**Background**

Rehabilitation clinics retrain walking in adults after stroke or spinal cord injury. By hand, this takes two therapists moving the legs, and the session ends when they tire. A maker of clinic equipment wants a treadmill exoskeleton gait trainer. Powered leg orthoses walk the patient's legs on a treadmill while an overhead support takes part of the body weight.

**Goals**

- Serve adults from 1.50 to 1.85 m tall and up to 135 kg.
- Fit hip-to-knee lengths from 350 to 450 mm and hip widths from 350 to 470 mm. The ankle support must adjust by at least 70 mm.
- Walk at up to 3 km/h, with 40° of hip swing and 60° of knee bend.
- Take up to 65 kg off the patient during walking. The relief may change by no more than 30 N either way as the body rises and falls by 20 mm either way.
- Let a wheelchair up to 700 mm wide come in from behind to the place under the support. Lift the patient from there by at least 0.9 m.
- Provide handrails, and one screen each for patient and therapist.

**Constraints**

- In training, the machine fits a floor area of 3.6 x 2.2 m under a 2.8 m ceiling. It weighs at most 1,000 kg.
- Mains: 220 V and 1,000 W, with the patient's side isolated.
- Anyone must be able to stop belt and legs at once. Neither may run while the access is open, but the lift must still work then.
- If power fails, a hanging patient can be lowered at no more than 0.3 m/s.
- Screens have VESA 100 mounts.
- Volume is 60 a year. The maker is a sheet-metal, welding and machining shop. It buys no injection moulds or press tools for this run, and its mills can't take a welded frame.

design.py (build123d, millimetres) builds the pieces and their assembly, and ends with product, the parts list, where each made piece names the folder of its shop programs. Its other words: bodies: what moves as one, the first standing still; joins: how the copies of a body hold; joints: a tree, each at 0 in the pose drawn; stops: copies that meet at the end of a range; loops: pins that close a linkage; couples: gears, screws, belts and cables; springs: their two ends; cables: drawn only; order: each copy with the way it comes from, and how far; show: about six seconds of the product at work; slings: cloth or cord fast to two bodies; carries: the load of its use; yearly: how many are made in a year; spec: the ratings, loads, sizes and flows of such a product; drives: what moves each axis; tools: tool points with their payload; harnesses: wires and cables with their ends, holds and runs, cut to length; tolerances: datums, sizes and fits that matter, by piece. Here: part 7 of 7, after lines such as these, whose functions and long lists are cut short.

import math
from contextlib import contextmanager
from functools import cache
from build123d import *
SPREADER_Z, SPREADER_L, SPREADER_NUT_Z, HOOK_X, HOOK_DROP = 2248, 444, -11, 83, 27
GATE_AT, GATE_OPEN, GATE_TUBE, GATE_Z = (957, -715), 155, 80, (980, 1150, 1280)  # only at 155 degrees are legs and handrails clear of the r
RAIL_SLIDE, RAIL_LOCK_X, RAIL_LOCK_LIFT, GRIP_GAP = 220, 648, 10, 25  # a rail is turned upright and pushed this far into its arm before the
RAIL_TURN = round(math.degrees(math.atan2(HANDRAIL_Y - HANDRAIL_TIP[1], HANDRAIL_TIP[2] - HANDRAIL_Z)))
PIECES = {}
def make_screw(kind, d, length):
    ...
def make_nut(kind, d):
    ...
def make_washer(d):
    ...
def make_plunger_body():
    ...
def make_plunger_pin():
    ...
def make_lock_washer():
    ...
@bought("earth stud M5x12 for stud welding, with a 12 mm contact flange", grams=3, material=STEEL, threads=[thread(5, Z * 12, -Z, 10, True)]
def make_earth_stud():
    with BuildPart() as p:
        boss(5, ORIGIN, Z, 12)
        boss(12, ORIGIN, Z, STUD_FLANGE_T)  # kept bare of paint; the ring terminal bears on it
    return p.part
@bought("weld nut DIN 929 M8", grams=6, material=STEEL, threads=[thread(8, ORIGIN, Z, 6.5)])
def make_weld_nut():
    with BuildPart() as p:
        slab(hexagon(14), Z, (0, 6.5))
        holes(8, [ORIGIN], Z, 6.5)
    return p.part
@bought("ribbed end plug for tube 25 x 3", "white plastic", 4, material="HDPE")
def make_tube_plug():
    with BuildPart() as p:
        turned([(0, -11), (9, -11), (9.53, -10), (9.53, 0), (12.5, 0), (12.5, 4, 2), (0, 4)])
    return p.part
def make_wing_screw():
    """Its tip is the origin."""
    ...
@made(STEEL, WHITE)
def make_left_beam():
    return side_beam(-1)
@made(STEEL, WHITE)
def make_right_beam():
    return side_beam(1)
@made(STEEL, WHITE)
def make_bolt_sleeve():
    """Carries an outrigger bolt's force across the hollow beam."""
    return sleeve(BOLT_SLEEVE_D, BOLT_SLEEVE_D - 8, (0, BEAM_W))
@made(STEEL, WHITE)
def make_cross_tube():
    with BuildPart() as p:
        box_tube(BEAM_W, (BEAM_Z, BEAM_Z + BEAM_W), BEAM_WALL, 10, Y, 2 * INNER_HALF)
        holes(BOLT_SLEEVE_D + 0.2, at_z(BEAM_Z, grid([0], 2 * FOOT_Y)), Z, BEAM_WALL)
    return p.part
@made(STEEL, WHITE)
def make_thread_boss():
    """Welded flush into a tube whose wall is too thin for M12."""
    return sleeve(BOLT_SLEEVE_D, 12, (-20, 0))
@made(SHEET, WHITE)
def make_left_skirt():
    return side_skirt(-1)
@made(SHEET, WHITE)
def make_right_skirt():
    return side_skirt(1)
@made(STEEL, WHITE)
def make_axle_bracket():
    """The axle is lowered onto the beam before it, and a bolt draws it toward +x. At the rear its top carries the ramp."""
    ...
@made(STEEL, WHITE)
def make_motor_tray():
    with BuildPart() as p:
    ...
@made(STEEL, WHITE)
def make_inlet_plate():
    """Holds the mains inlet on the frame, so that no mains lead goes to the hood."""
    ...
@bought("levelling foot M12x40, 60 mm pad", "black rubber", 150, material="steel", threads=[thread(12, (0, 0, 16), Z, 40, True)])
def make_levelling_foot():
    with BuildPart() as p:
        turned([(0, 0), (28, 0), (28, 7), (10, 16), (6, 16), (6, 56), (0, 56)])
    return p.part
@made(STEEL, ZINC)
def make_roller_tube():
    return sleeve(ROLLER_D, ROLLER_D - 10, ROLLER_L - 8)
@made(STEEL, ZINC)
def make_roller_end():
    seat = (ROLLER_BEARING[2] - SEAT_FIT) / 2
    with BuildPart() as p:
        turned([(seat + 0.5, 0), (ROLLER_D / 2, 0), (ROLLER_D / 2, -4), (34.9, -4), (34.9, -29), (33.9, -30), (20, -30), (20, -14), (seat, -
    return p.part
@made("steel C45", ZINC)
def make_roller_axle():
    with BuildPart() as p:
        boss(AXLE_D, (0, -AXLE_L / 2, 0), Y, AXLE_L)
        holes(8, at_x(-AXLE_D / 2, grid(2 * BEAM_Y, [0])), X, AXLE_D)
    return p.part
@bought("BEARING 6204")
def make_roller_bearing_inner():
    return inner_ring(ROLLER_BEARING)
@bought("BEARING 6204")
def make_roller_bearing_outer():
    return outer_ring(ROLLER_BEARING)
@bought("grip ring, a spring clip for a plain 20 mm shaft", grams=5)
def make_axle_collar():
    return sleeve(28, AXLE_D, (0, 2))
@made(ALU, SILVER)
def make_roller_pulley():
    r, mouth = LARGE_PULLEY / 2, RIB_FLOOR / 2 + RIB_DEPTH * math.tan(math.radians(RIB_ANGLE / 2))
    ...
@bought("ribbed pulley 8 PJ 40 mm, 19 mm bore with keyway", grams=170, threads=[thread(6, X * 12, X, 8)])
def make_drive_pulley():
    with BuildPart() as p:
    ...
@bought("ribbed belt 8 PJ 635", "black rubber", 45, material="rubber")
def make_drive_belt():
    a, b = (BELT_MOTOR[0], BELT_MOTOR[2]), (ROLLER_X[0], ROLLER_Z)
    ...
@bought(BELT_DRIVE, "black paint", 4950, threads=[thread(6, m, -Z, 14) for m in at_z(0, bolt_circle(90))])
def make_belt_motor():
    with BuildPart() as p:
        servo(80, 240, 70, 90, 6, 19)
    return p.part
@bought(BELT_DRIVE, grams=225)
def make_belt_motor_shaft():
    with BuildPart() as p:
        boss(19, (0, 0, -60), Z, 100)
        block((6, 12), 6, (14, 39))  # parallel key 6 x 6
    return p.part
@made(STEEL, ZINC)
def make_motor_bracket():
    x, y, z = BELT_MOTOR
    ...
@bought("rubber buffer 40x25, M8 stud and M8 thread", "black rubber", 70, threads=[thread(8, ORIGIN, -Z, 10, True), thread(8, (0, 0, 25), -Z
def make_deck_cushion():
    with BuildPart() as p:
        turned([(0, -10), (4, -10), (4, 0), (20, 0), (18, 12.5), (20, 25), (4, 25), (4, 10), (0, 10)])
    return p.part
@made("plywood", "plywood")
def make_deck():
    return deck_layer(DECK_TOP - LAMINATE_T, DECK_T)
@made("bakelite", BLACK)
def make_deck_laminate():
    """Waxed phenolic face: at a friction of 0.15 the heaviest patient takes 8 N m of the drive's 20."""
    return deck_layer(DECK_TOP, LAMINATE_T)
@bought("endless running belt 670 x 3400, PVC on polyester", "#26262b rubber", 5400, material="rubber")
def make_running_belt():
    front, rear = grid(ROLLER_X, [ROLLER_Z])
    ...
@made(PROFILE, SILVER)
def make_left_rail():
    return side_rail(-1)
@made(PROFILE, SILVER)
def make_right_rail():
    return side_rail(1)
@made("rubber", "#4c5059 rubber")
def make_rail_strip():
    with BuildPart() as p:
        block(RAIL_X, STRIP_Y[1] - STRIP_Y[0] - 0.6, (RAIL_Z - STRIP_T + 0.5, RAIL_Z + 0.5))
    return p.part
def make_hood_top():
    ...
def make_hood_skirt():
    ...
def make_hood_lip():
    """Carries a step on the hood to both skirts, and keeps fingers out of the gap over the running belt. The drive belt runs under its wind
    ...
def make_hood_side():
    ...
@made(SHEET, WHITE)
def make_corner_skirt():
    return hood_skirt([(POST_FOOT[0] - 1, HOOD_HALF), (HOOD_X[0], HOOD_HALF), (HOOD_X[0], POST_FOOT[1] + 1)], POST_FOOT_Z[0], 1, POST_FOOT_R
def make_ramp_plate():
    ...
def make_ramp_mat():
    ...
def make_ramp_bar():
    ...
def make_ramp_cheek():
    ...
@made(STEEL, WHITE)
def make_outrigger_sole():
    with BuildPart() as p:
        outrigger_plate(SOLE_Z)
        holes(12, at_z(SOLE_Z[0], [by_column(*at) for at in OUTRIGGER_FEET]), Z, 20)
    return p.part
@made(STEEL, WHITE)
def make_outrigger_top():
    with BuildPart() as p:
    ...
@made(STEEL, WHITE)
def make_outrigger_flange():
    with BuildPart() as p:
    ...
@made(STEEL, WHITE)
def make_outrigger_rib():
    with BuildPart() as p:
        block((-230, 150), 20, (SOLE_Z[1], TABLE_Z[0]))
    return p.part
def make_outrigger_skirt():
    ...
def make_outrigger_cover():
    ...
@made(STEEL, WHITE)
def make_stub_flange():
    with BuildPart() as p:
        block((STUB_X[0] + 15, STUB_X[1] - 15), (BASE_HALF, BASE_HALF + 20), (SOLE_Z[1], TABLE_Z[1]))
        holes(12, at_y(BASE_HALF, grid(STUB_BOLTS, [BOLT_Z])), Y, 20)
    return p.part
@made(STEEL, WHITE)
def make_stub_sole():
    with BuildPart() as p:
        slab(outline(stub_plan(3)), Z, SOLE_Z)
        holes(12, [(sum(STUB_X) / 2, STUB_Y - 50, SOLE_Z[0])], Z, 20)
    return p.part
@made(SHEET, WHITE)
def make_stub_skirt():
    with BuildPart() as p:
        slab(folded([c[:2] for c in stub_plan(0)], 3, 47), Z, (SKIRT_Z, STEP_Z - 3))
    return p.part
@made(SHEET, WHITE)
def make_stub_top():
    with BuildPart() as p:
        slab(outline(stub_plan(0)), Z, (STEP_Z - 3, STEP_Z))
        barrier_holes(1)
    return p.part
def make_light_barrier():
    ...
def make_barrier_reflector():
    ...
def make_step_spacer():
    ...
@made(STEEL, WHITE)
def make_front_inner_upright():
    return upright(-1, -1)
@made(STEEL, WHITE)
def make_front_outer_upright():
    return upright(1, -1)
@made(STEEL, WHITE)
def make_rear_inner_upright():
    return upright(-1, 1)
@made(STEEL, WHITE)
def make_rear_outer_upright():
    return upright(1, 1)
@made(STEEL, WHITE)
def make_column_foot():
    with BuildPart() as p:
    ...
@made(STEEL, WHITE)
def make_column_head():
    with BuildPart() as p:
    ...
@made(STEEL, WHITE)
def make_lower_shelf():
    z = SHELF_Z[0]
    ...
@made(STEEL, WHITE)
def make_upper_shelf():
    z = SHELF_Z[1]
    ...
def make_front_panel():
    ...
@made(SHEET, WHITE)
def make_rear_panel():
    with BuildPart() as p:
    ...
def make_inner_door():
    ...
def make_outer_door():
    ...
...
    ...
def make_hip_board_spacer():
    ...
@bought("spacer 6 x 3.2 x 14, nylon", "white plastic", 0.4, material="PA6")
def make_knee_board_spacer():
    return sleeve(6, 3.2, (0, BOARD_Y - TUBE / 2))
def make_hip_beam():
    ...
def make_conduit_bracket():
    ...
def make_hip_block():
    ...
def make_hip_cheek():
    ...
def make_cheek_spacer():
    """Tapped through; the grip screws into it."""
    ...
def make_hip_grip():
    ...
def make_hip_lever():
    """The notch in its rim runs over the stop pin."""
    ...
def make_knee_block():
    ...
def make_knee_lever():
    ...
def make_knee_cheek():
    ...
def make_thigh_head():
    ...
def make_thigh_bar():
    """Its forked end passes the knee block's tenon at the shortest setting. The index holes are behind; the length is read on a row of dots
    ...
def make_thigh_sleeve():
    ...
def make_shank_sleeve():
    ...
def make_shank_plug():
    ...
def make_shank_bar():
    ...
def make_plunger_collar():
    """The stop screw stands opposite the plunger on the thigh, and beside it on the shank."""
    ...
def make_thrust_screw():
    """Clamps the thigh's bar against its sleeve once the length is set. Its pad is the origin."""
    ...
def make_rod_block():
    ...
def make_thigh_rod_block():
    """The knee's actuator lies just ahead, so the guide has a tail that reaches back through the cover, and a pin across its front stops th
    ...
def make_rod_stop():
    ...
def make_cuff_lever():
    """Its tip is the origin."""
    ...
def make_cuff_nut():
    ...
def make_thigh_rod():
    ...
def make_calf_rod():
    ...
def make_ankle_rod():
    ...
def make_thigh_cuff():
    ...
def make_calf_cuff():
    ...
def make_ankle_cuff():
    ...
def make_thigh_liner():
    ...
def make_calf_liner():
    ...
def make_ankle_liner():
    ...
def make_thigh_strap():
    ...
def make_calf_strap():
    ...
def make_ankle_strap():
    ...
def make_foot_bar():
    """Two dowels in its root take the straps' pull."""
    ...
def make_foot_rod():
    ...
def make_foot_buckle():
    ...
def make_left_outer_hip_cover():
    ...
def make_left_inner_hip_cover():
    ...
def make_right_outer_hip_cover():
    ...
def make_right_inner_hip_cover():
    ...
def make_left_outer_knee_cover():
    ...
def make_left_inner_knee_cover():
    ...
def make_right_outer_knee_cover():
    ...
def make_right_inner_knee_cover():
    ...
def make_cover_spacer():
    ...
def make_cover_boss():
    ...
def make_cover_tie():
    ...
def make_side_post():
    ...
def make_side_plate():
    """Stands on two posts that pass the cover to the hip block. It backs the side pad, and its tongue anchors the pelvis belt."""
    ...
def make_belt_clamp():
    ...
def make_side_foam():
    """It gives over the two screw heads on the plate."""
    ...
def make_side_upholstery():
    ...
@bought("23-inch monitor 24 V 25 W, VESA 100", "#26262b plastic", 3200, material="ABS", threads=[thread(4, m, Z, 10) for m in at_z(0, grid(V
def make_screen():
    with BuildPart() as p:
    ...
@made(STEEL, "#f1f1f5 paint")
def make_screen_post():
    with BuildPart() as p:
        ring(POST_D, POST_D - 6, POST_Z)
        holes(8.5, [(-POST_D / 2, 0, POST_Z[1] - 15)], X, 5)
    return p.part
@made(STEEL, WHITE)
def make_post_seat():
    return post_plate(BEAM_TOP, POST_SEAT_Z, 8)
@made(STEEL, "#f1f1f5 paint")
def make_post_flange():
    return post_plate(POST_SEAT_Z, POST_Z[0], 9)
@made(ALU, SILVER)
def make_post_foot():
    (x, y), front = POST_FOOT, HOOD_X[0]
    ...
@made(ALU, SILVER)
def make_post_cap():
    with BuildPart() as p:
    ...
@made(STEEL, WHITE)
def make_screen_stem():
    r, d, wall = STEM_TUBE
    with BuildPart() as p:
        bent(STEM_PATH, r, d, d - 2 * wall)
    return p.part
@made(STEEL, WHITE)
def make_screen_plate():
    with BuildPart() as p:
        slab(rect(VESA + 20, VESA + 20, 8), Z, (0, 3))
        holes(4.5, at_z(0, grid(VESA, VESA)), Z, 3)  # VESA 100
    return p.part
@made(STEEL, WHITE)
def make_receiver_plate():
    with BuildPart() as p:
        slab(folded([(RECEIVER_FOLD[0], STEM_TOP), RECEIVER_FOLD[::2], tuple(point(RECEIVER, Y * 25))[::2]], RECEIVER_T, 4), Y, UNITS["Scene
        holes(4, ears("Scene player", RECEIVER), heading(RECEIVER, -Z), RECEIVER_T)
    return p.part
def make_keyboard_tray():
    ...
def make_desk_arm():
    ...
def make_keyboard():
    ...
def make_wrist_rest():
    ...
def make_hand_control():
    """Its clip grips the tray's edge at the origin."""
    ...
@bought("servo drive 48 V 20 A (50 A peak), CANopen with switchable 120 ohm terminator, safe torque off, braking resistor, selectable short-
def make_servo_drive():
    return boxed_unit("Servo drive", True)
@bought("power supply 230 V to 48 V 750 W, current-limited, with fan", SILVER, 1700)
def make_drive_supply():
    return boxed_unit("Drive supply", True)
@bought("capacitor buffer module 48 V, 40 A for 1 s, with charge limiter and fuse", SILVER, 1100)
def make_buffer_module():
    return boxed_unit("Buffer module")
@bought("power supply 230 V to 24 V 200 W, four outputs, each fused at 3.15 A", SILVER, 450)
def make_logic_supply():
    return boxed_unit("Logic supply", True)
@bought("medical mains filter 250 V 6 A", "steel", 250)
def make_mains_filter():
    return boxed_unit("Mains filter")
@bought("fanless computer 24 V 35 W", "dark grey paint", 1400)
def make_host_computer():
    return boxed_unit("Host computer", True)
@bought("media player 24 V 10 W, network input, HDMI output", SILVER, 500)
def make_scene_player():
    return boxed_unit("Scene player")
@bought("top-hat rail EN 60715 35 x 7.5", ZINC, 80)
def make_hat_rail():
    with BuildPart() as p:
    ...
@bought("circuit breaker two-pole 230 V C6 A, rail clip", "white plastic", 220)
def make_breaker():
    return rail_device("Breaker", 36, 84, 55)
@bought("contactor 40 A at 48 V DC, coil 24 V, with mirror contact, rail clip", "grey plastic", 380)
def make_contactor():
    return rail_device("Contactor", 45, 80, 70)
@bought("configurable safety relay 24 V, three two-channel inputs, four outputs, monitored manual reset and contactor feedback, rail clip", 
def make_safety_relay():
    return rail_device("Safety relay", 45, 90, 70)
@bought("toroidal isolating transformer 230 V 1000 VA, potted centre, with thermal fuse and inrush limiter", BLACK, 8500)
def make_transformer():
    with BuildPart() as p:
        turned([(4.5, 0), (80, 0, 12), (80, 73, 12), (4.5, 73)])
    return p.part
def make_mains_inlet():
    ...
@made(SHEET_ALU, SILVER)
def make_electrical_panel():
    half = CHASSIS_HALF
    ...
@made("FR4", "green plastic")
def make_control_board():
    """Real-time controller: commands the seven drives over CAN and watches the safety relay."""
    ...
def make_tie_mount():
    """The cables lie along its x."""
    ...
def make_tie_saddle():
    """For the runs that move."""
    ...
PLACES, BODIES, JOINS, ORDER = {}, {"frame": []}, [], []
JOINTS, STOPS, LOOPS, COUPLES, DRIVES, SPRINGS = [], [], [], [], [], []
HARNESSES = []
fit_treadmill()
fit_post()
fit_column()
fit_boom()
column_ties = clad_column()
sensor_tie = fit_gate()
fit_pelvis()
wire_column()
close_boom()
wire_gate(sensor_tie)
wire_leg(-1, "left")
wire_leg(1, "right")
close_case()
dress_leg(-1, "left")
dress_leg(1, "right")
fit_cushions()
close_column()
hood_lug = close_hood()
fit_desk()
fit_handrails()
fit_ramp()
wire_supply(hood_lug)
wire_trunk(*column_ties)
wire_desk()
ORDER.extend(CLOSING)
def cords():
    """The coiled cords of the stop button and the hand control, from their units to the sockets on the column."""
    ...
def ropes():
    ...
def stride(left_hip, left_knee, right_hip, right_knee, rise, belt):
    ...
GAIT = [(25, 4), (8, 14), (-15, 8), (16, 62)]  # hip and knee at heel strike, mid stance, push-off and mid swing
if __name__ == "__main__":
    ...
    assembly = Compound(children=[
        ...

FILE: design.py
        *[at * make_tie_mount() for at in PLACES["Tie mount"]],  # Tie mount
        PLACES["Inner door"][0] * make_inner_door(),  # Inner door-1
        PLACES["Outer door"][0] * make_outer_door(),  # Outer door-1
        PLACES["Reset button"][0] * make_reset_button(),  # Reset button-1
        *[at * make_socket_nut() for at in PLACES["Socket nut"]],  # Socket nut
        PLACES["Hinge bracket"][0] * make_hinge_bracket(),  # Hinge bracket-1
        PLACES["Lower lug"][0] * make_lower_lug(),  # Lower lug-1
        PLACES["Upper lug"][0] * make_upper_lug(),  # Upper lug-1
        PLACES["Latch arm"][0] * make_latch_arm(),  # Latch arm-1
        PLACES["Latch bush"][0] * make_latch_bush(),  # Latch bush-1
        *[at * make_switch_spacer() for at in PLACES["Switch spacer"]],  # Switch spacer
        PLACES["Gate switch"][0] * make_gate_switch(),  # Gate switch-1
        PLACES["Gate post"][0] * make_gate_post(),  # Gate post-1
        *[at * make_hinge_disc() for at in PLACES["Hinge disc"]],  # Hinge disc
        *[at * make_gate_tube() for at in PLACES["Gate tube"]],  # Gate tube
        PLACES["Gate middle tube"][0] * make_gate_middle_tube(),  # Gate middle tube-1
        PLACES["Gate flange"][0] * make_gate_flange(),  # Gate flange-1
        PLACES["Latch tab"][0] * make_latch_tab(),  # Latch tab-1
        *[at * make_rail_boss() for at in PLACES["Rail boss"]],  # Rail boss
        *[at * make_hinge_bush() for at in PLACES["Hinge bush"]],  # Hinge bush
        PLACES["Carrier side"][0] * make_carrier_side(),  # Carrier side-1
        *[at * make_rise_stop() for at in PLACES["Rise stop"]],  # Rise stop
        PLACES["Depth pin"][0] * make_depth_pin(),  # Depth pin-1
        PLACES["Link"][0] * make_link(),  # Link-1
        *[at * make_link_bush() for at in PLACES["Link bush"]],  # Link bush
        PLACES["Carrier back"][0] * make_carrier_back(),  # Carrier back-1
        PLACES["Gas spring block"][0] * make_gas_spring_block(),  # Gas spring block-1
        PLACES["Lower link"][0] * make_lower_link(),  # Lower link-1
        *[at * make_gas_spring_tube() for at in PLACES["Gas spring tube"]],  # Gas spring tube
        *[at * make_gas_spring_rod() for at in PLACES["Gas spring rod"]],  # Gas spring rod
        *[at * make_shoulder_screw() for at in PLACES["Shoulder screw"]],  # Shoulder screw
        PLACES["Carrier face"][0] * make_carrier_face(),  # Carrier face-1
        PLACES["Carrier slope"][0] * make_carrier_slope(),  # Carrier slope-1
        PLACES["Carrier apron"][0] * make_carrier_apron(),  # Carrier apron-1
        PLACES["Rise sensor"][0] * make_rise_sensor(),  # Rise sensor-1
        PLACES["Carrier lock side"][0] * make_carrier_lock_side(),  # Carrier lock side-1
        *[at * make_link_pin() for at in PLACES["Link pin"]],  # Link pin
        *[at * make_pin_washer() for at in PLACES["Pin washer"]],  # Pin washer
        PLACES["Far flange"][0] * make_far_flange(),  # Far flange-1
        PLACES["Far tube"][0] * make_far_tube(),  # Far tube-1
        PLACES["Far tube cap"][0] * make_far_tube_cap(),  # Far tube cap-1
        PLACES["Gate front"][0] * make_gate_front(),  # Gate front-1
        PLACES["Gate back"][0] * make_gate_back(),  # Gate back-1
        *[at * make_hinge_shim() for at in PLACES["Hinge shim"]],  # Hinge shim
        PLACES["Hinge pin"][0] * make_hinge_pin(),  # Hinge pin-1
        PLACES["Gate stop"][0] * make_gate_stop(),  # Gate stop-1
        PLACES["Latch body"][0] * make_latch_body(),  # Latch body-1
        PLACES["Latch pin"][0] * make_latch_pin(),  # Latch pin-1
        PLACES["Hold open body"][0] * make_hold_open_body(),  # Hold open body-1
        PLACES["Hold open pin"][0] * make_hold_open_pin(),  # Hold open pin-1
        PLACES["Gate lid"][0] * make_gate_lid(),  # Gate lid-1
        PLACES["Case left side"][0] * make_case_left_side(),  # Case left side-1
        *[at * make_conduit_gland() for at in PLACES["Conduit gland"]],  # Conduit gland
        PLACES["Lock sleeve"][0] * make_lock_sleeve(),  # Lock sleeve-1
        PLACES["Rise lock body"][0] * make_rise_lock_body(),  # Rise lock body-1
        PLACES["Rise lock pin"][0] * make_rise_lock_pin(),  # Rise lock pin-1
        PLACES["Crossbeam"][0] * make_crossbeam(),  # Crossbeam-1
        PLACES["Mast"][0] * make_mast(),  # Mast-1
        PLACES["Rope clamp"][0] * make_rope_clamp(),  # Rope clamp-1
        *[at * make_truss() for at in PLACES["Truss"]],  # Truss
        PLACES["Truss barrel"][0] * make_truss_barrel(),  # Truss barrel-1
        *[at * make_beam_stay() for at in PLACES["Beam stay"]],  # Beam stay
        *[at * make_width_rail() for at in PLACES["Width rail"]],  # Width rail

        *[at * make_width_block() for at in PLACES["Width block"]],  # Width block
        *[at * make_nut_arm() for at in PLACES["Nut arm"]],  # Nut arm
        *[at * make_width_screw() for at in PLACES["Width screw"]],  # Width screw
        *[at * make_width_nut() for at in PLACES["Width nut"]],  # Width nut
        *[at * make_beam_end() for at in PLACES["Beam end"]],  # Beam end
        *[at * make_width_crank() for at in PLACES["Width crank"]],  # Width crank
        *[at * make_crank_pin() for at in PLACES["Crank pin"]],  # Crank pin
        *[at * make_hip_beam() for at in PLACES["Hip beam"]],  # Hip beam
        *[at * make_hip_block() for at in PLACES["Hip block"]],  # Hip block
        *[at * make_hip_bearing_outer() for at in PLACES["Hip bearing outer"]],  # Hip bearing outer
        *[at * make_hip_bearing_inner() for at in PLACES["Hip bearing inner"]],  # Hip bearing inner
        *[at * make_hip_spacer() for at in PLACES["Hip spacer"]],  # Hip spacer
        *[at * make_hip_shim() for at in PLACES["Hip shim"]],  # Hip shim
        *[at * make_stop_pin() for at in PLACES["Stop pin"]],  # Stop pin
        *[at * make_carriage_plate() for at in PLACES["Carriage plate"]],  # Carriage plate
        *[at * make_thigh_bar() for at in PLACES["Thigh bar"]],  # Thigh bar
        *[at * make_thigh_head() for at in PLACES["Thigh head"]],  # Thigh head
        *[at * make_hip_lever() for at in PLACES["Hip lever"]],  # Hip lever
        *[at * make_hip_shaft() for at in PLACES["Hip shaft"]],  # Hip shaft
        *[at * make_joint_washer() for at in PLACES["Joint washer"]],  # Joint washer
        *[at * make_sensor_magnet() for at in PLACES["Sensor magnet"]],  # Sensor magnet
        *[at * make_hip_board_spacer() for at in PLACES["Hip board spacer"]],  # Hip board spacer
        *[at * make_joint_board() for at in PLACES["Joint board"]],  # Joint board
        *[at * make_hip_cheek() for at in PLACES["Hip cheek"]],  # Hip cheek
        *[at * make_cheek_spacer() for at in PLACES["Cheek spacer"]],  # Cheek spacer
        *[at * make_drive_housing() for at in PLACES["Drive housing"]],  # Drive housing
        *[at * make_screw_bearing_outer() for at in PLACES["Screw bearing outer"]],  # Screw bearing outer
        *[at * make_screw_bearing_inner() for at in PLACES["Screw bearing inner"]],  # Screw bearing inner
        *[at * make_hip_motor() for at in PLACES["Hip motor"]],  # Hip motor
        *[at * make_hip_rotor() for at in PLACES["Hip rotor"]],  # Hip rotor
        *[at * make_bearing_retainer() for at in PLACES["Bearing retainer"]],  # Bearing retainer
        *[at * make_hip_screw() for at in PLACES["Hip screw"]],  # Hip screw
        *[at * make_hip_nut() for at in PLACES["Hip nut"]],  # Hip nut
        *[at * make_motor_pulley() for at in PLACES["Motor pulley"]],  # Motor pulley
        *[at * make_timing_belt() for at in PLACES["Timing belt"]],  # Timing belt
        *[at * make_screw_pulley() for at in PLACES["Screw pulley"]],  # Screw pulley
        *[at * make_pulley_cap() for at in PLACES["Pulley cap"]],  # Pulley cap
        *[at * make_load_cell() for at in PLACES["Load cell"]],  # Load cell
        *[at * make_rod_end() for at in PLACES["Rod end"]],  # Rod end
        *[at * make_rod_end_ball() for at in PLACES["Rod end ball"]],  # Rod end ball
        *[at * make_push_tube() for at in PLACES["Push tube"]],  # Push tube
        *[at * make_pin_spacer() for at in PLACES["Pin spacer"]],  # Pin spacer
        *[at * make_conduit_bracket() for at in PLACES["Conduit bracket"]],  # Conduit bracket
        *[at * make_thigh_sleeve() for at in PLACES["Thigh sleeve"]],  # Thigh sleeve
        *[at * make_plunger_collar() for at in PLACES["Plunger collar"]],  # Plunger collar
        *[at * make_knee_block() for at in PLACES["Knee block"]],  # Knee block
        *[at * make_knee_bearing_outer() for at in PLACES["Knee bearing outer"]],  # Knee bearing outer
        *[at * make_knee_bearing_inner() for at in PLACES["Knee bearing inner"]],  # Knee bearing inner
        *[at * make_knee_spacer() for at in PLACES["Knee spacer"]],  # Knee spacer
        *[at * make_knee_shim() for at in PLACES["Knee shim"]],  # Knee shim
        *[at * make_dowel() for at in PLACES["Dowel"]],  # Dowel
        *[at * make_knee_cheek() for at in PLACES["Knee cheek"]],  # Knee cheek
        *[at * make_lock_washer() for at in PLACES["Lock washer"]],  # Lock washer
        *[at * make_plunger_body() for at in PLACES["Plunger body"]],  # Plunger body
        *[at * make_plunger_pin() for at in PLACES["Plunger pin"]],  # Plunger pin
        *[at * make_shank_sleeve() for at in PLACES["Shank sleeve"]],  # Shank sleeve
        *[at * make_shank_plug() for at in PLACES["Shank plug"]],  # Shank plug
        *[at * make_knee_lever() for at in PLACES["Knee lever"]],  # Knee lever
        *[at * make_trunnion_bush() for at in PLACES["Trunnion bush"]],  # Trunnion bush
        *[at * make_knee_shaft() for at in PLACES["Knee shaft"]],  # Knee shaft
        *[at * make_knee_motor() for at in PLACES["Knee motor"]],  # Knee motor
        *[at * make_knee_rotor() for at in PLACES["Knee rotor"]],  # Knee rotor
        *[at * make_knee_screw() for at in PLACES["Knee screw"]],  # Knee screw
        *[at * make_knee_nut() for at in PLACES["Knee nut"]],  # Knee nut
        *[at * make_trunnion_block() for at in PLACES["Trunnion block"]],  # Trunnion block
        *[at * make_trunnion_screw() for at in PLACES["Trunnion screw"]],  # Trunnion screw
        *[at * make_shank_bar() for at in PLACES["Shank bar"]],  # Shank bar
        *[at * make_rod_block() for at in PLACES["Rod block"]],  # Rod block
        *[at * make_thrust_screw() for at in PLACES["Thrust screw"]],  # Thrust screw
        *[at * make_thigh_rod_block() for at in PLACES["Thigh rod block"]],  # Thigh rod block
        *[at * make_rod_stop() for at in PLACES["Rod stop"]],  # Rod stop
        PLACES["Boom lid"][0] * make_boom_lid(),  # Boom lid-1
        *[at * make_lid_plug() for at in PLACES["Lid plug"]],  # Lid plug
        PLACES["Spreader bar"][0] * make_spreader_bar(),  # Spreader bar-1
        PLACES["Spreader eye"][0] * make_spreader_eye(),  # Spreader eye-1
        PLACES["Rope link"][0] * make_rope_link(),  # Rope link-1
        *[at * make_spreader_yoke() for at in PLACES["Spreader yoke"]],  # Spreader yoke
        *[at * make_snap_hook() for at in PLACES["Snap hook"]],  # Snap hook
        *[at * make_tie_saddle() for at in PLACES["Tie saddle"]],  # Tie saddle
        PLACES["Case wrap"][0] * make_case_wrap(),  # Case wrap-1
        PLACES["Case right side"][0] * make_case_right_side(),  # Case right side-1
        PLACES["Left outer hip cover"][0] * make_left_outer_hip_cover(),  # Left outer hip cover-1
        *[at * make_cover_boss() for at in PLACES["Cover boss"]],  # Cover boss
        *[at * make_cover_spacer() for at in PLACES["Cover spacer"]],  # Cover spacer
        PLACES["Left inner hip cover"][0] * make_left_inner_hip_cover(),  # Left inner hip cover-1
        *[at * make_hip_grip() for at in PLACES["Hip grip"]],  # Hip grip
        *[at * make_side_post() for at in PLACES["Side post"]],  # Side post
        *[at * make_side_plate() for at in PLACES["Side plate"]],  # Side plate
        *[at * make_side_foam() for at in PLACES["Side foam"]],  # Side foam
        *[at * make_side_upholstery() for at in PLACES["Side upholstery"]],  # Side upholstery
        PLACES["Left inner knee cover"][0] * make_left_inner_knee_cover(),  # Left inner knee cover-1
        *[at * make_cover_tie() for at in PLACES["Cover tie"]],  # Cover tie
        PLACES["Left outer knee cover"][0] * make_left_outer_knee_cover(),  # Left outer knee cover-1
        *[at * make_thigh_rod() for at in PLACES["Thigh rod"]],  # Thigh rod
        *[at * make_thigh_cuff() for at in PLACES["Thigh cuff"]],  # Thigh cuff
        *[at * make_cuff_nut() for at in PLACES["Cuff nut"]],  # Cuff nut
        *[at * make_cuff_lever() for at in PLACES["Cuff lever"]],  # Cuff lever
        *[at * make_thigh_strap() for at in PLACES["Thigh strap"]],  # Thigh strap
        *[at * make_thigh_liner() for at in PLACES["Thigh liner"]],  # Thigh liner
        *[at * make_wing_screw() for at in PLACES["Wing screw"]],  # Wing screw
        *[at * make_calf_rod() for at in PLACES["Calf rod"]],  # Calf rod
        *[at * make_calf_cuff() for at in PLACES["Calf cuff"]],  # Calf cuff
        *[at * make_calf_strap() for at in PLACES["Calf strap"]],  # Calf strap
        *[at * make_calf_liner() for at in PLACES["Calf liner"]],  # Calf liner
        *[at * make_ankle_rod() for at in PLACES["Ankle rod"]],  # Ankle rod
        *[at * make_ankle_cuff() for at in PLACES["Ankle cuff"]],  # Ankle cuff
        *[at * make_ankle_strap() for at in PLACES["Ankle strap"]],  # Ankle strap
        *[at * make_ankle_liner() for at in PLACES["Ankle liner"]],  # Ankle liner
        *[at * make_foot_bar() for at in PLACES["Foot bar"]],  # Foot bar
        *[at * make_foot_rod() for at in PLACES["Foot rod"]],  # Foot rod
        *[at * make_foot_buckle() for at in PLACES["Foot buckle"]],  # Foot buckle
        PLACES["Right outer hip cover"][0] * make_right_outer_hip_cover(),  # Right outer hip cover-1
        PLACES["Right inner hip cover"][0] * make_right_inner_hip_cover(),  # Right inner hip cover-1
        PLACES["Right inner knee cover"][0] * make_right_inner_knee_cover(),  # Right inner knee cover-1
        PLACES["Right outer knee cover"][0] * make_right_outer_knee_cover(),  # Right outer knee cover-1
        PLACES["Back sleeve"][0] * make_back_sleeve(),  # Back sleeve-1
        PLACES["Hip sleeve"][0] * make_hip_sleeve(),  # Hip sleeve-1
        PLACES["Back stem"][0] * make_back_stem(),  # Back stem-1
        PLACES["Back plate"][0] * make_back_plate(),  # Back plate-1
        PLACES["Back foam"][0] * make_back_foam(),  # Back foam-1
        PLACES["Back upholstery"][0] * make_back_upholstery(),  # Back upholstery-1
        PLACES["Hip stem"][0] * make_hip_stem(),  # Hip stem-1
        PLACES["Hip plate"][0] * make_hip_plate(),  # Hip plate-1
        PLACES["Hip foam"][0] * make_hip_foam(),  # Hip foam-1
        PLACES["Hip upholstery"][0] * make_hip_upholstery(),  # Hip upholstery-1
        PLACES["Belt buckle"][0] * make_belt_buckle(),  # Belt buckle-1
        PLACES["Buckle strap"][0] * make_buckle_strap(),  # Buckle strap-1
        PLACES["Pelvis belt"][0] * make_pelvis_belt(),  # Pelvis belt-1
        *[at * make_belt_clamp() for at in PLACES["Belt clamp"]],  # Belt clamp
        PLACES["Front panel"][0] * make_front_panel(),  # Front panel-1
        PLACES["Release bezel"][0] * make_release_bezel(),  # Release bezel-1
        PLACES["Release lever"][0] * make_release_lever(),  # Release lever-1
        *[at * make_cord_socket() for at in PLACES["Cord socket"]],  # Cord socket
        PLACES["Outrigger skirt"][0] * make_outrigger_skirt(),  # Outrigger skirt-1
        *[at * make_step_spacer() for at in PLACES["Step spacer"]],  # Step spacer
        PLACES["Outrigger cover"][0] * make_outrigger_cover(),  # Outrigger cover-1
        PLACES["Light barrier"][0] * make_light_barrier(),  # Light barrier-1
        PLACES["Barrier reflector"][0] * make_barrier_reflector(),  # Barrier reflector-1
        PLACES["Hood top"][0] * make_hood_top(),  # Hood top-1
        PLACES["Hood skirt"][0] * make_hood_skirt(),  # Hood skirt-1
        PLACES["Hood side"][0] * make_hood_side(),  # Hood side-1
        PLACES["Hood lip"][0] * make_hood_lip(),  # Hood lip-1
        PLACES["Mains inlet"][0] * make_mains_inlet(),  # Mains inlet-1
        PLACES["Desk arm"][0] * make_desk_arm(),  # Desk arm-1
        PLACES["Keyboard tray"][0] * make_keyboard_tray(),  # Keyboard tray-1
        PLACES["Keyboard"][0] * make_keyboard(),  # Keyboard-1
        PLACES["Wrist rest"][0] * make_wrist_rest(),  # Wrist rest-1
        PLACES["Hand control"][0] * make_hand_control(),  # Hand control-1
        *[at * make_handrail_arm() for at in PLACES["Handrail arm"]],  # Handrail arm
        *[at * make_handrail_flange() for at in PLACES["Handrail flange"]],  # Handrail flange
        *[at * make_handrail_socket() for at in PLACES["Handrail socket"]],  # Handrail socket
        *[at * make_handrail() for at in PLACES["Handrail"]],  # Handrail
        *[at * make_handrail_grip() for at in PLACES["Handrail grip"]],  # Handrail grip
        *[at * make_rail_lock_body() for at in PLACES["Rail lock body"]],  # Rail lock body
        *[at * make_rail_lock_pin() for at in PLACES["Rail lock pin"]],  # Rail lock pin
        PLACES["Button saddle"][0] * make_button_saddle(),  # Button saddle-1
        PLACES["Stop box"][0] * make_stop_box(),  # Stop box-1
        PLACES["Stop mushroom"][0] * make_stop_mushroom(),  # Stop mushroom-1
        PLACES["Saddle cap"][0] * make_saddle_cap(),  # Saddle cap-1
        PLACES["Ramp plate"][0] * make_ramp_plate(),  # Ramp plate-1
        *[at * make_ramp_bar() for at in PLACES["Ramp bar"]],  # Ramp bar
        PLACES["Ramp mat"][0] * make_ramp_mat(),  # Ramp mat-1
        *[at * make_ramp_cheek() for at in PLACES["Ramp cheek"]],  # Ramp cheek
        *[at * make_screw("Button screw", 3, 6) for at in PLACES["Button screw M3x6"]],  # Button screw M3x6
        *[at * make_screw("Button screw", 3, 20) for at in PLACES["Button screw M3x20"]],  # Button screw M3x20
        *[at * make_screw("Button screw", 3, 25) for at in PLACES["Button screw M3x25"]],  # Button screw M3x25
        *[at * make_screw("Button screw", 4, 10) for at in PLACES["Button screw M4x10"]],  # Button screw M4x10
        *[at * make_screw("Button screw", 4, 12) for at in PLACES["Button screw M4x12"]],  # Button screw M4x12
        *[at * make_screw("Button screw", 4, 30) for at in PLACES["Button screw M4x30"]],  # Button screw M4x30
        *[at * make_screw("Button screw", 5, 10) for at in PLACES["Button screw M5x10"]],  # Button screw M5x10
        *[at * make_screw("Button screw", 5, 12) for at in PLACES["Button screw M5x12"]],  # Button screw M5x12
        *[at * make_screw("Button screw", 5, 16) for at in PLACES["Button screw M5x16"]],  # Button screw M5x16
        *[at * make_screw("Button screw", 6, 12) for at in PLACES["Button screw M6x12"]],  # Button screw M6x12
        *[at * make_screw("Button screw", 6, 16) for at in PLACES["Button screw M6x16"]],  # Button screw M6x16
        *[at * make_screw("Button screw", 6, 25) for at in PLACES["Button screw M6x25"]],  # Button screw M6x25
        *[at * make_screw("Button screw", 6, 40) for at in PLACES["Button screw M6x40"]],  # Button screw M6x40
        *[at * make_screw("Button screw", 6, 45) for at in PLACES["Button screw M6x45"]],  # Button screw M6x45
        *[at * make_screw("Button screw", 8, 16) for at in PLACES["Button screw M8x16"]],  # Button screw M8x16
        *[at * make_screw("Button screw", 8, 25) for at in PLACES["Button screw M8x25"]],  # Button screw M8x25
        *[at * make_screw("Button screw", 8, 30) for at in PLACES["Button screw M8x30"]],  # Button screw M8x30
        *[at * make_screw("Cap screw", 3, 30) for at in PLACES["Cap screw M3x30"]],  # Cap screw M3x30
        *[at * make_screw("Cap screw", 4, 8) for at in PLACES["Cap screw M4x8"]],  # Cap screw M4x8
        *[at * make_screw("Cap screw", 4, 10) for at in PLACES["Cap screw M4x10"]],  # Cap screw M4x10
        *[at * make_screw("Cap screw", 4, 16) for at in PLACES["Cap screw M4x16"]],  # Cap screw M4x16
        *[at * make_screw("Cap screw", 4, 25) for at in PLACES["Cap screw M4x25"]],  # Cap screw M4x25
        *[at * make_screw("Cap screw", 4, 35) for at in PLACES["Cap screw M4x35"]],  # Cap screw M4x35
        *[at * make_screw("Cap screw", 4, 80) for at in PLACES["Cap screw M4x80"]],  # Cap screw M4x80
        *[at * make_screw("Cap screw", 5, 16) for at in PLACES["Cap screw M5x16"]],  # Cap screw M5x16
        *[at * make_screw("Cap screw", 5, 20) for at in PLACES["Cap screw M5x20"]],  # Cap screw M5x20
        *[at * make_screw("Cap screw", 5, 25) for at in PLACES["Cap screw M5x25"]],  # Cap screw M5x25
        *[at * make_screw("Cap screw", 5, 60) for at in PLACES["Cap screw M5x60"]],  # Cap screw M5x60
        *[at * make_screw("Cap screw", 6, 16) for at in PLACES["Cap screw M6x16"]],  # Cap screw M6x16
        *[at * make_screw("Cap screw", 8, 20) for at in PLACES["Cap screw M8x20"]],  # Cap screw M8x20
        *[at * make_screw("Cap screw", 8, 25) for at in PLACES["Cap screw M8x25"]],  # Cap screw M8x25
        *[at * make_screw("Cap screw", 8, 30) for at in PLACES["Cap screw M8x30"]],  # Cap screw M8x30
        *[at * make_screw("Cap screw", 8, 35) for at in PLACES["Cap screw M8x35"]],  # Cap screw M8x35
        *[at * make_screw("Cap screw", 8, 50) for at in PLACES["Cap screw M8x50"]],  # Cap screw M8x50
        *[at * make_screw("Cap screw", 8, 60) for at in PLACES["Cap screw M8x60"]],  # Cap screw M8x60
        PLACES["Cap screw M8x90"][0] * make_screw("Cap screw", 8, 90),  # Cap screw M8x90-1
        *[at * make_screw("Cap screw", 10, 25) for at in PLACES["Cap screw M10x25"]],  # Cap screw M10x25
        *[at * make_screw("Cap screw", 12, 30) for at in PLACES["Cap screw M12x30"]],  # Cap screw M12x30
        *[at * make_screw("Cap screw", 12, 80) for at in PLACES["Cap screw M12x80"]],  # Cap screw M12x80
        *[at * make_screw("Cap screw", 16, 30) for at in PLACES["Cap screw M16x30"]],  # Cap screw M16x30
        *[at * make_screw("Cap screw", 16, 50) for at in PLACES["Cap screw M16x50"]],  # Cap screw M16x50
        *[at * make_screw("Countersunk screw", 8, 20) for at in PLACES["Countersunk screw M8x20"]],  # Countersunk screw M8x20
        *[at * make_screw("Countersunk screw", 8, 35) for at in PLACES["Countersunk screw M8x35"]],  # Countersunk screw M8x35
        *[at * make_screw("Countersunk screw", 8, 45) for at in PLACES["Countersunk screw M8x45"]],  # Countersunk screw M8x45
        *[at * make_nut("Locknut", 5) for at in PLACES["Locknut M5"]],  # Locknut M5
        *[at * make_nut("Locknut", 8) for at in PLACES["Locknut M8"]],  # Locknut M8
        PLACES["Locknut M10"][0] * make_nut("Locknut", 10),  # Locknut M10-1
        *[at * make_screw("Set screw", 5, 8) for at in PLACES["Set screw M5x8"]],  # Set screw M5x8
        *[at * make_screw("Set screw", 6, 6) for at in PLACES["Set screw M6x6"]],  # Set screw M6x6
        *[at * make_screw("Set screw", 6, 10) for at in PLACES["Set screw M6x10"]],  # Set screw M6x10
        PLACES["Set screw M8x12"][0] * make_screw("Set screw", 8, 12),  # Set screw M8x12-1
        PLACES["Set screw M8x25"][0] * make_screw("Set screw", 8, 25),  # Set screw M8x25-1
        *[at * make_nut("Thin nut", 8) for at in PLACES["Thin nut M8"]],  # Thin nut M8
        *[at * make_nut("Thin nut", 12) for at in PLACES["Thin nut M12"]],  # Thin nut M12
        *[at * make_washer(4) for at in PLACES["Washer M4"]],  # Washer M4
        *[at * make_washer(5) for at in PLACES["Washer M5"]],  # Washer M5
    ])

product = {
    "name": "Treadmill exoskeleton gait trainer",
    "yearly": 60,
    "pieces": PIECES,
    "bodies": BODIES,
    "joins": JOINS,
    "joints": JOINTS,
    "stops": STOPS,
    "loops": LOOPS,
    "couples": COUPLES,
    "drives": DRIVES,
    "springs": SPRINGS,
    "slings": [["Pelvis belt-1", "left hip beam", "right hip beam"]],
    "cables": ropes() + cords(),
    "harnesses": HARNESSES,
    "order": ORDER,
    # Each cheek and foot bar is screwed to its sleeve, and the dowel holes are reamed through both; the pair stays together.
    "tolerances": {"together": [["Knee cheek", "Thigh sleeve"], ["Foot bar", "Shank sleeve"]]},
    "tools": [{"on": "Spreader bar-1", "at": [0, 0, SPREADER_Z], "payload_kg": 135}],
    "carries": [{"on": ["Spreader bar-1"], "newtons": 1325}, {"on": ["Deck-1"], "newtons": 1325}],
    "show": [
        {"move": {"rise lock": 13}, "seconds": 0.2},
        {"move": {"rise": -30, "winch": 260, "preload": -100, "stroke": 50}, "seconds": 1.5},
        *[stride(*GAIT[k % 4], *GAIT[(k + 2) % 4], -32 + 4 * (k % 2), 400 * (k + 1)) for k in range(9)],
        {"move": {"left hip": 0, "left knee": 0, "right hip": 0, "right knee": 0, "rise": 0, "winch": 0, "preload": 0, "stroke": 0}, "seconds": 1.2},
        {"move": {"rise lock": 0, "left handrail pin": RAIL_LOCK_LIFT, "right handrail pin": RAIL_LOCK_LIFT}, "seconds": 0.2},
        {"move": {"left handrail.turn": RAIL_TURN, "right handrail.turn": -RAIL_TURN}, "seconds": 0.4},
        {"move": {"left handrail.slide": RAIL_SLIDE, "right handrail.slide": RAIL_SLIDE}, "seconds": 0.4},
        {"move": {"left handrail pin": 0, "right handrail pin": 0, "latch": LATCH_LIFT}, "seconds": 0.2},
        {"move": {"gate": GATE_OPEN}, "seconds": 1.2},
        {"move": {"hold-open": HOLD_OPEN_LIFT, "winch": 1100}, "seconds": 1.5},
    ],
    "spec": {"grams": 880000, "volts": 220, "watts": 1000, "mates": [["Screen plate-1", "VESA 100"], ["Keyboard tray-1", "VESA 100"]]},
}
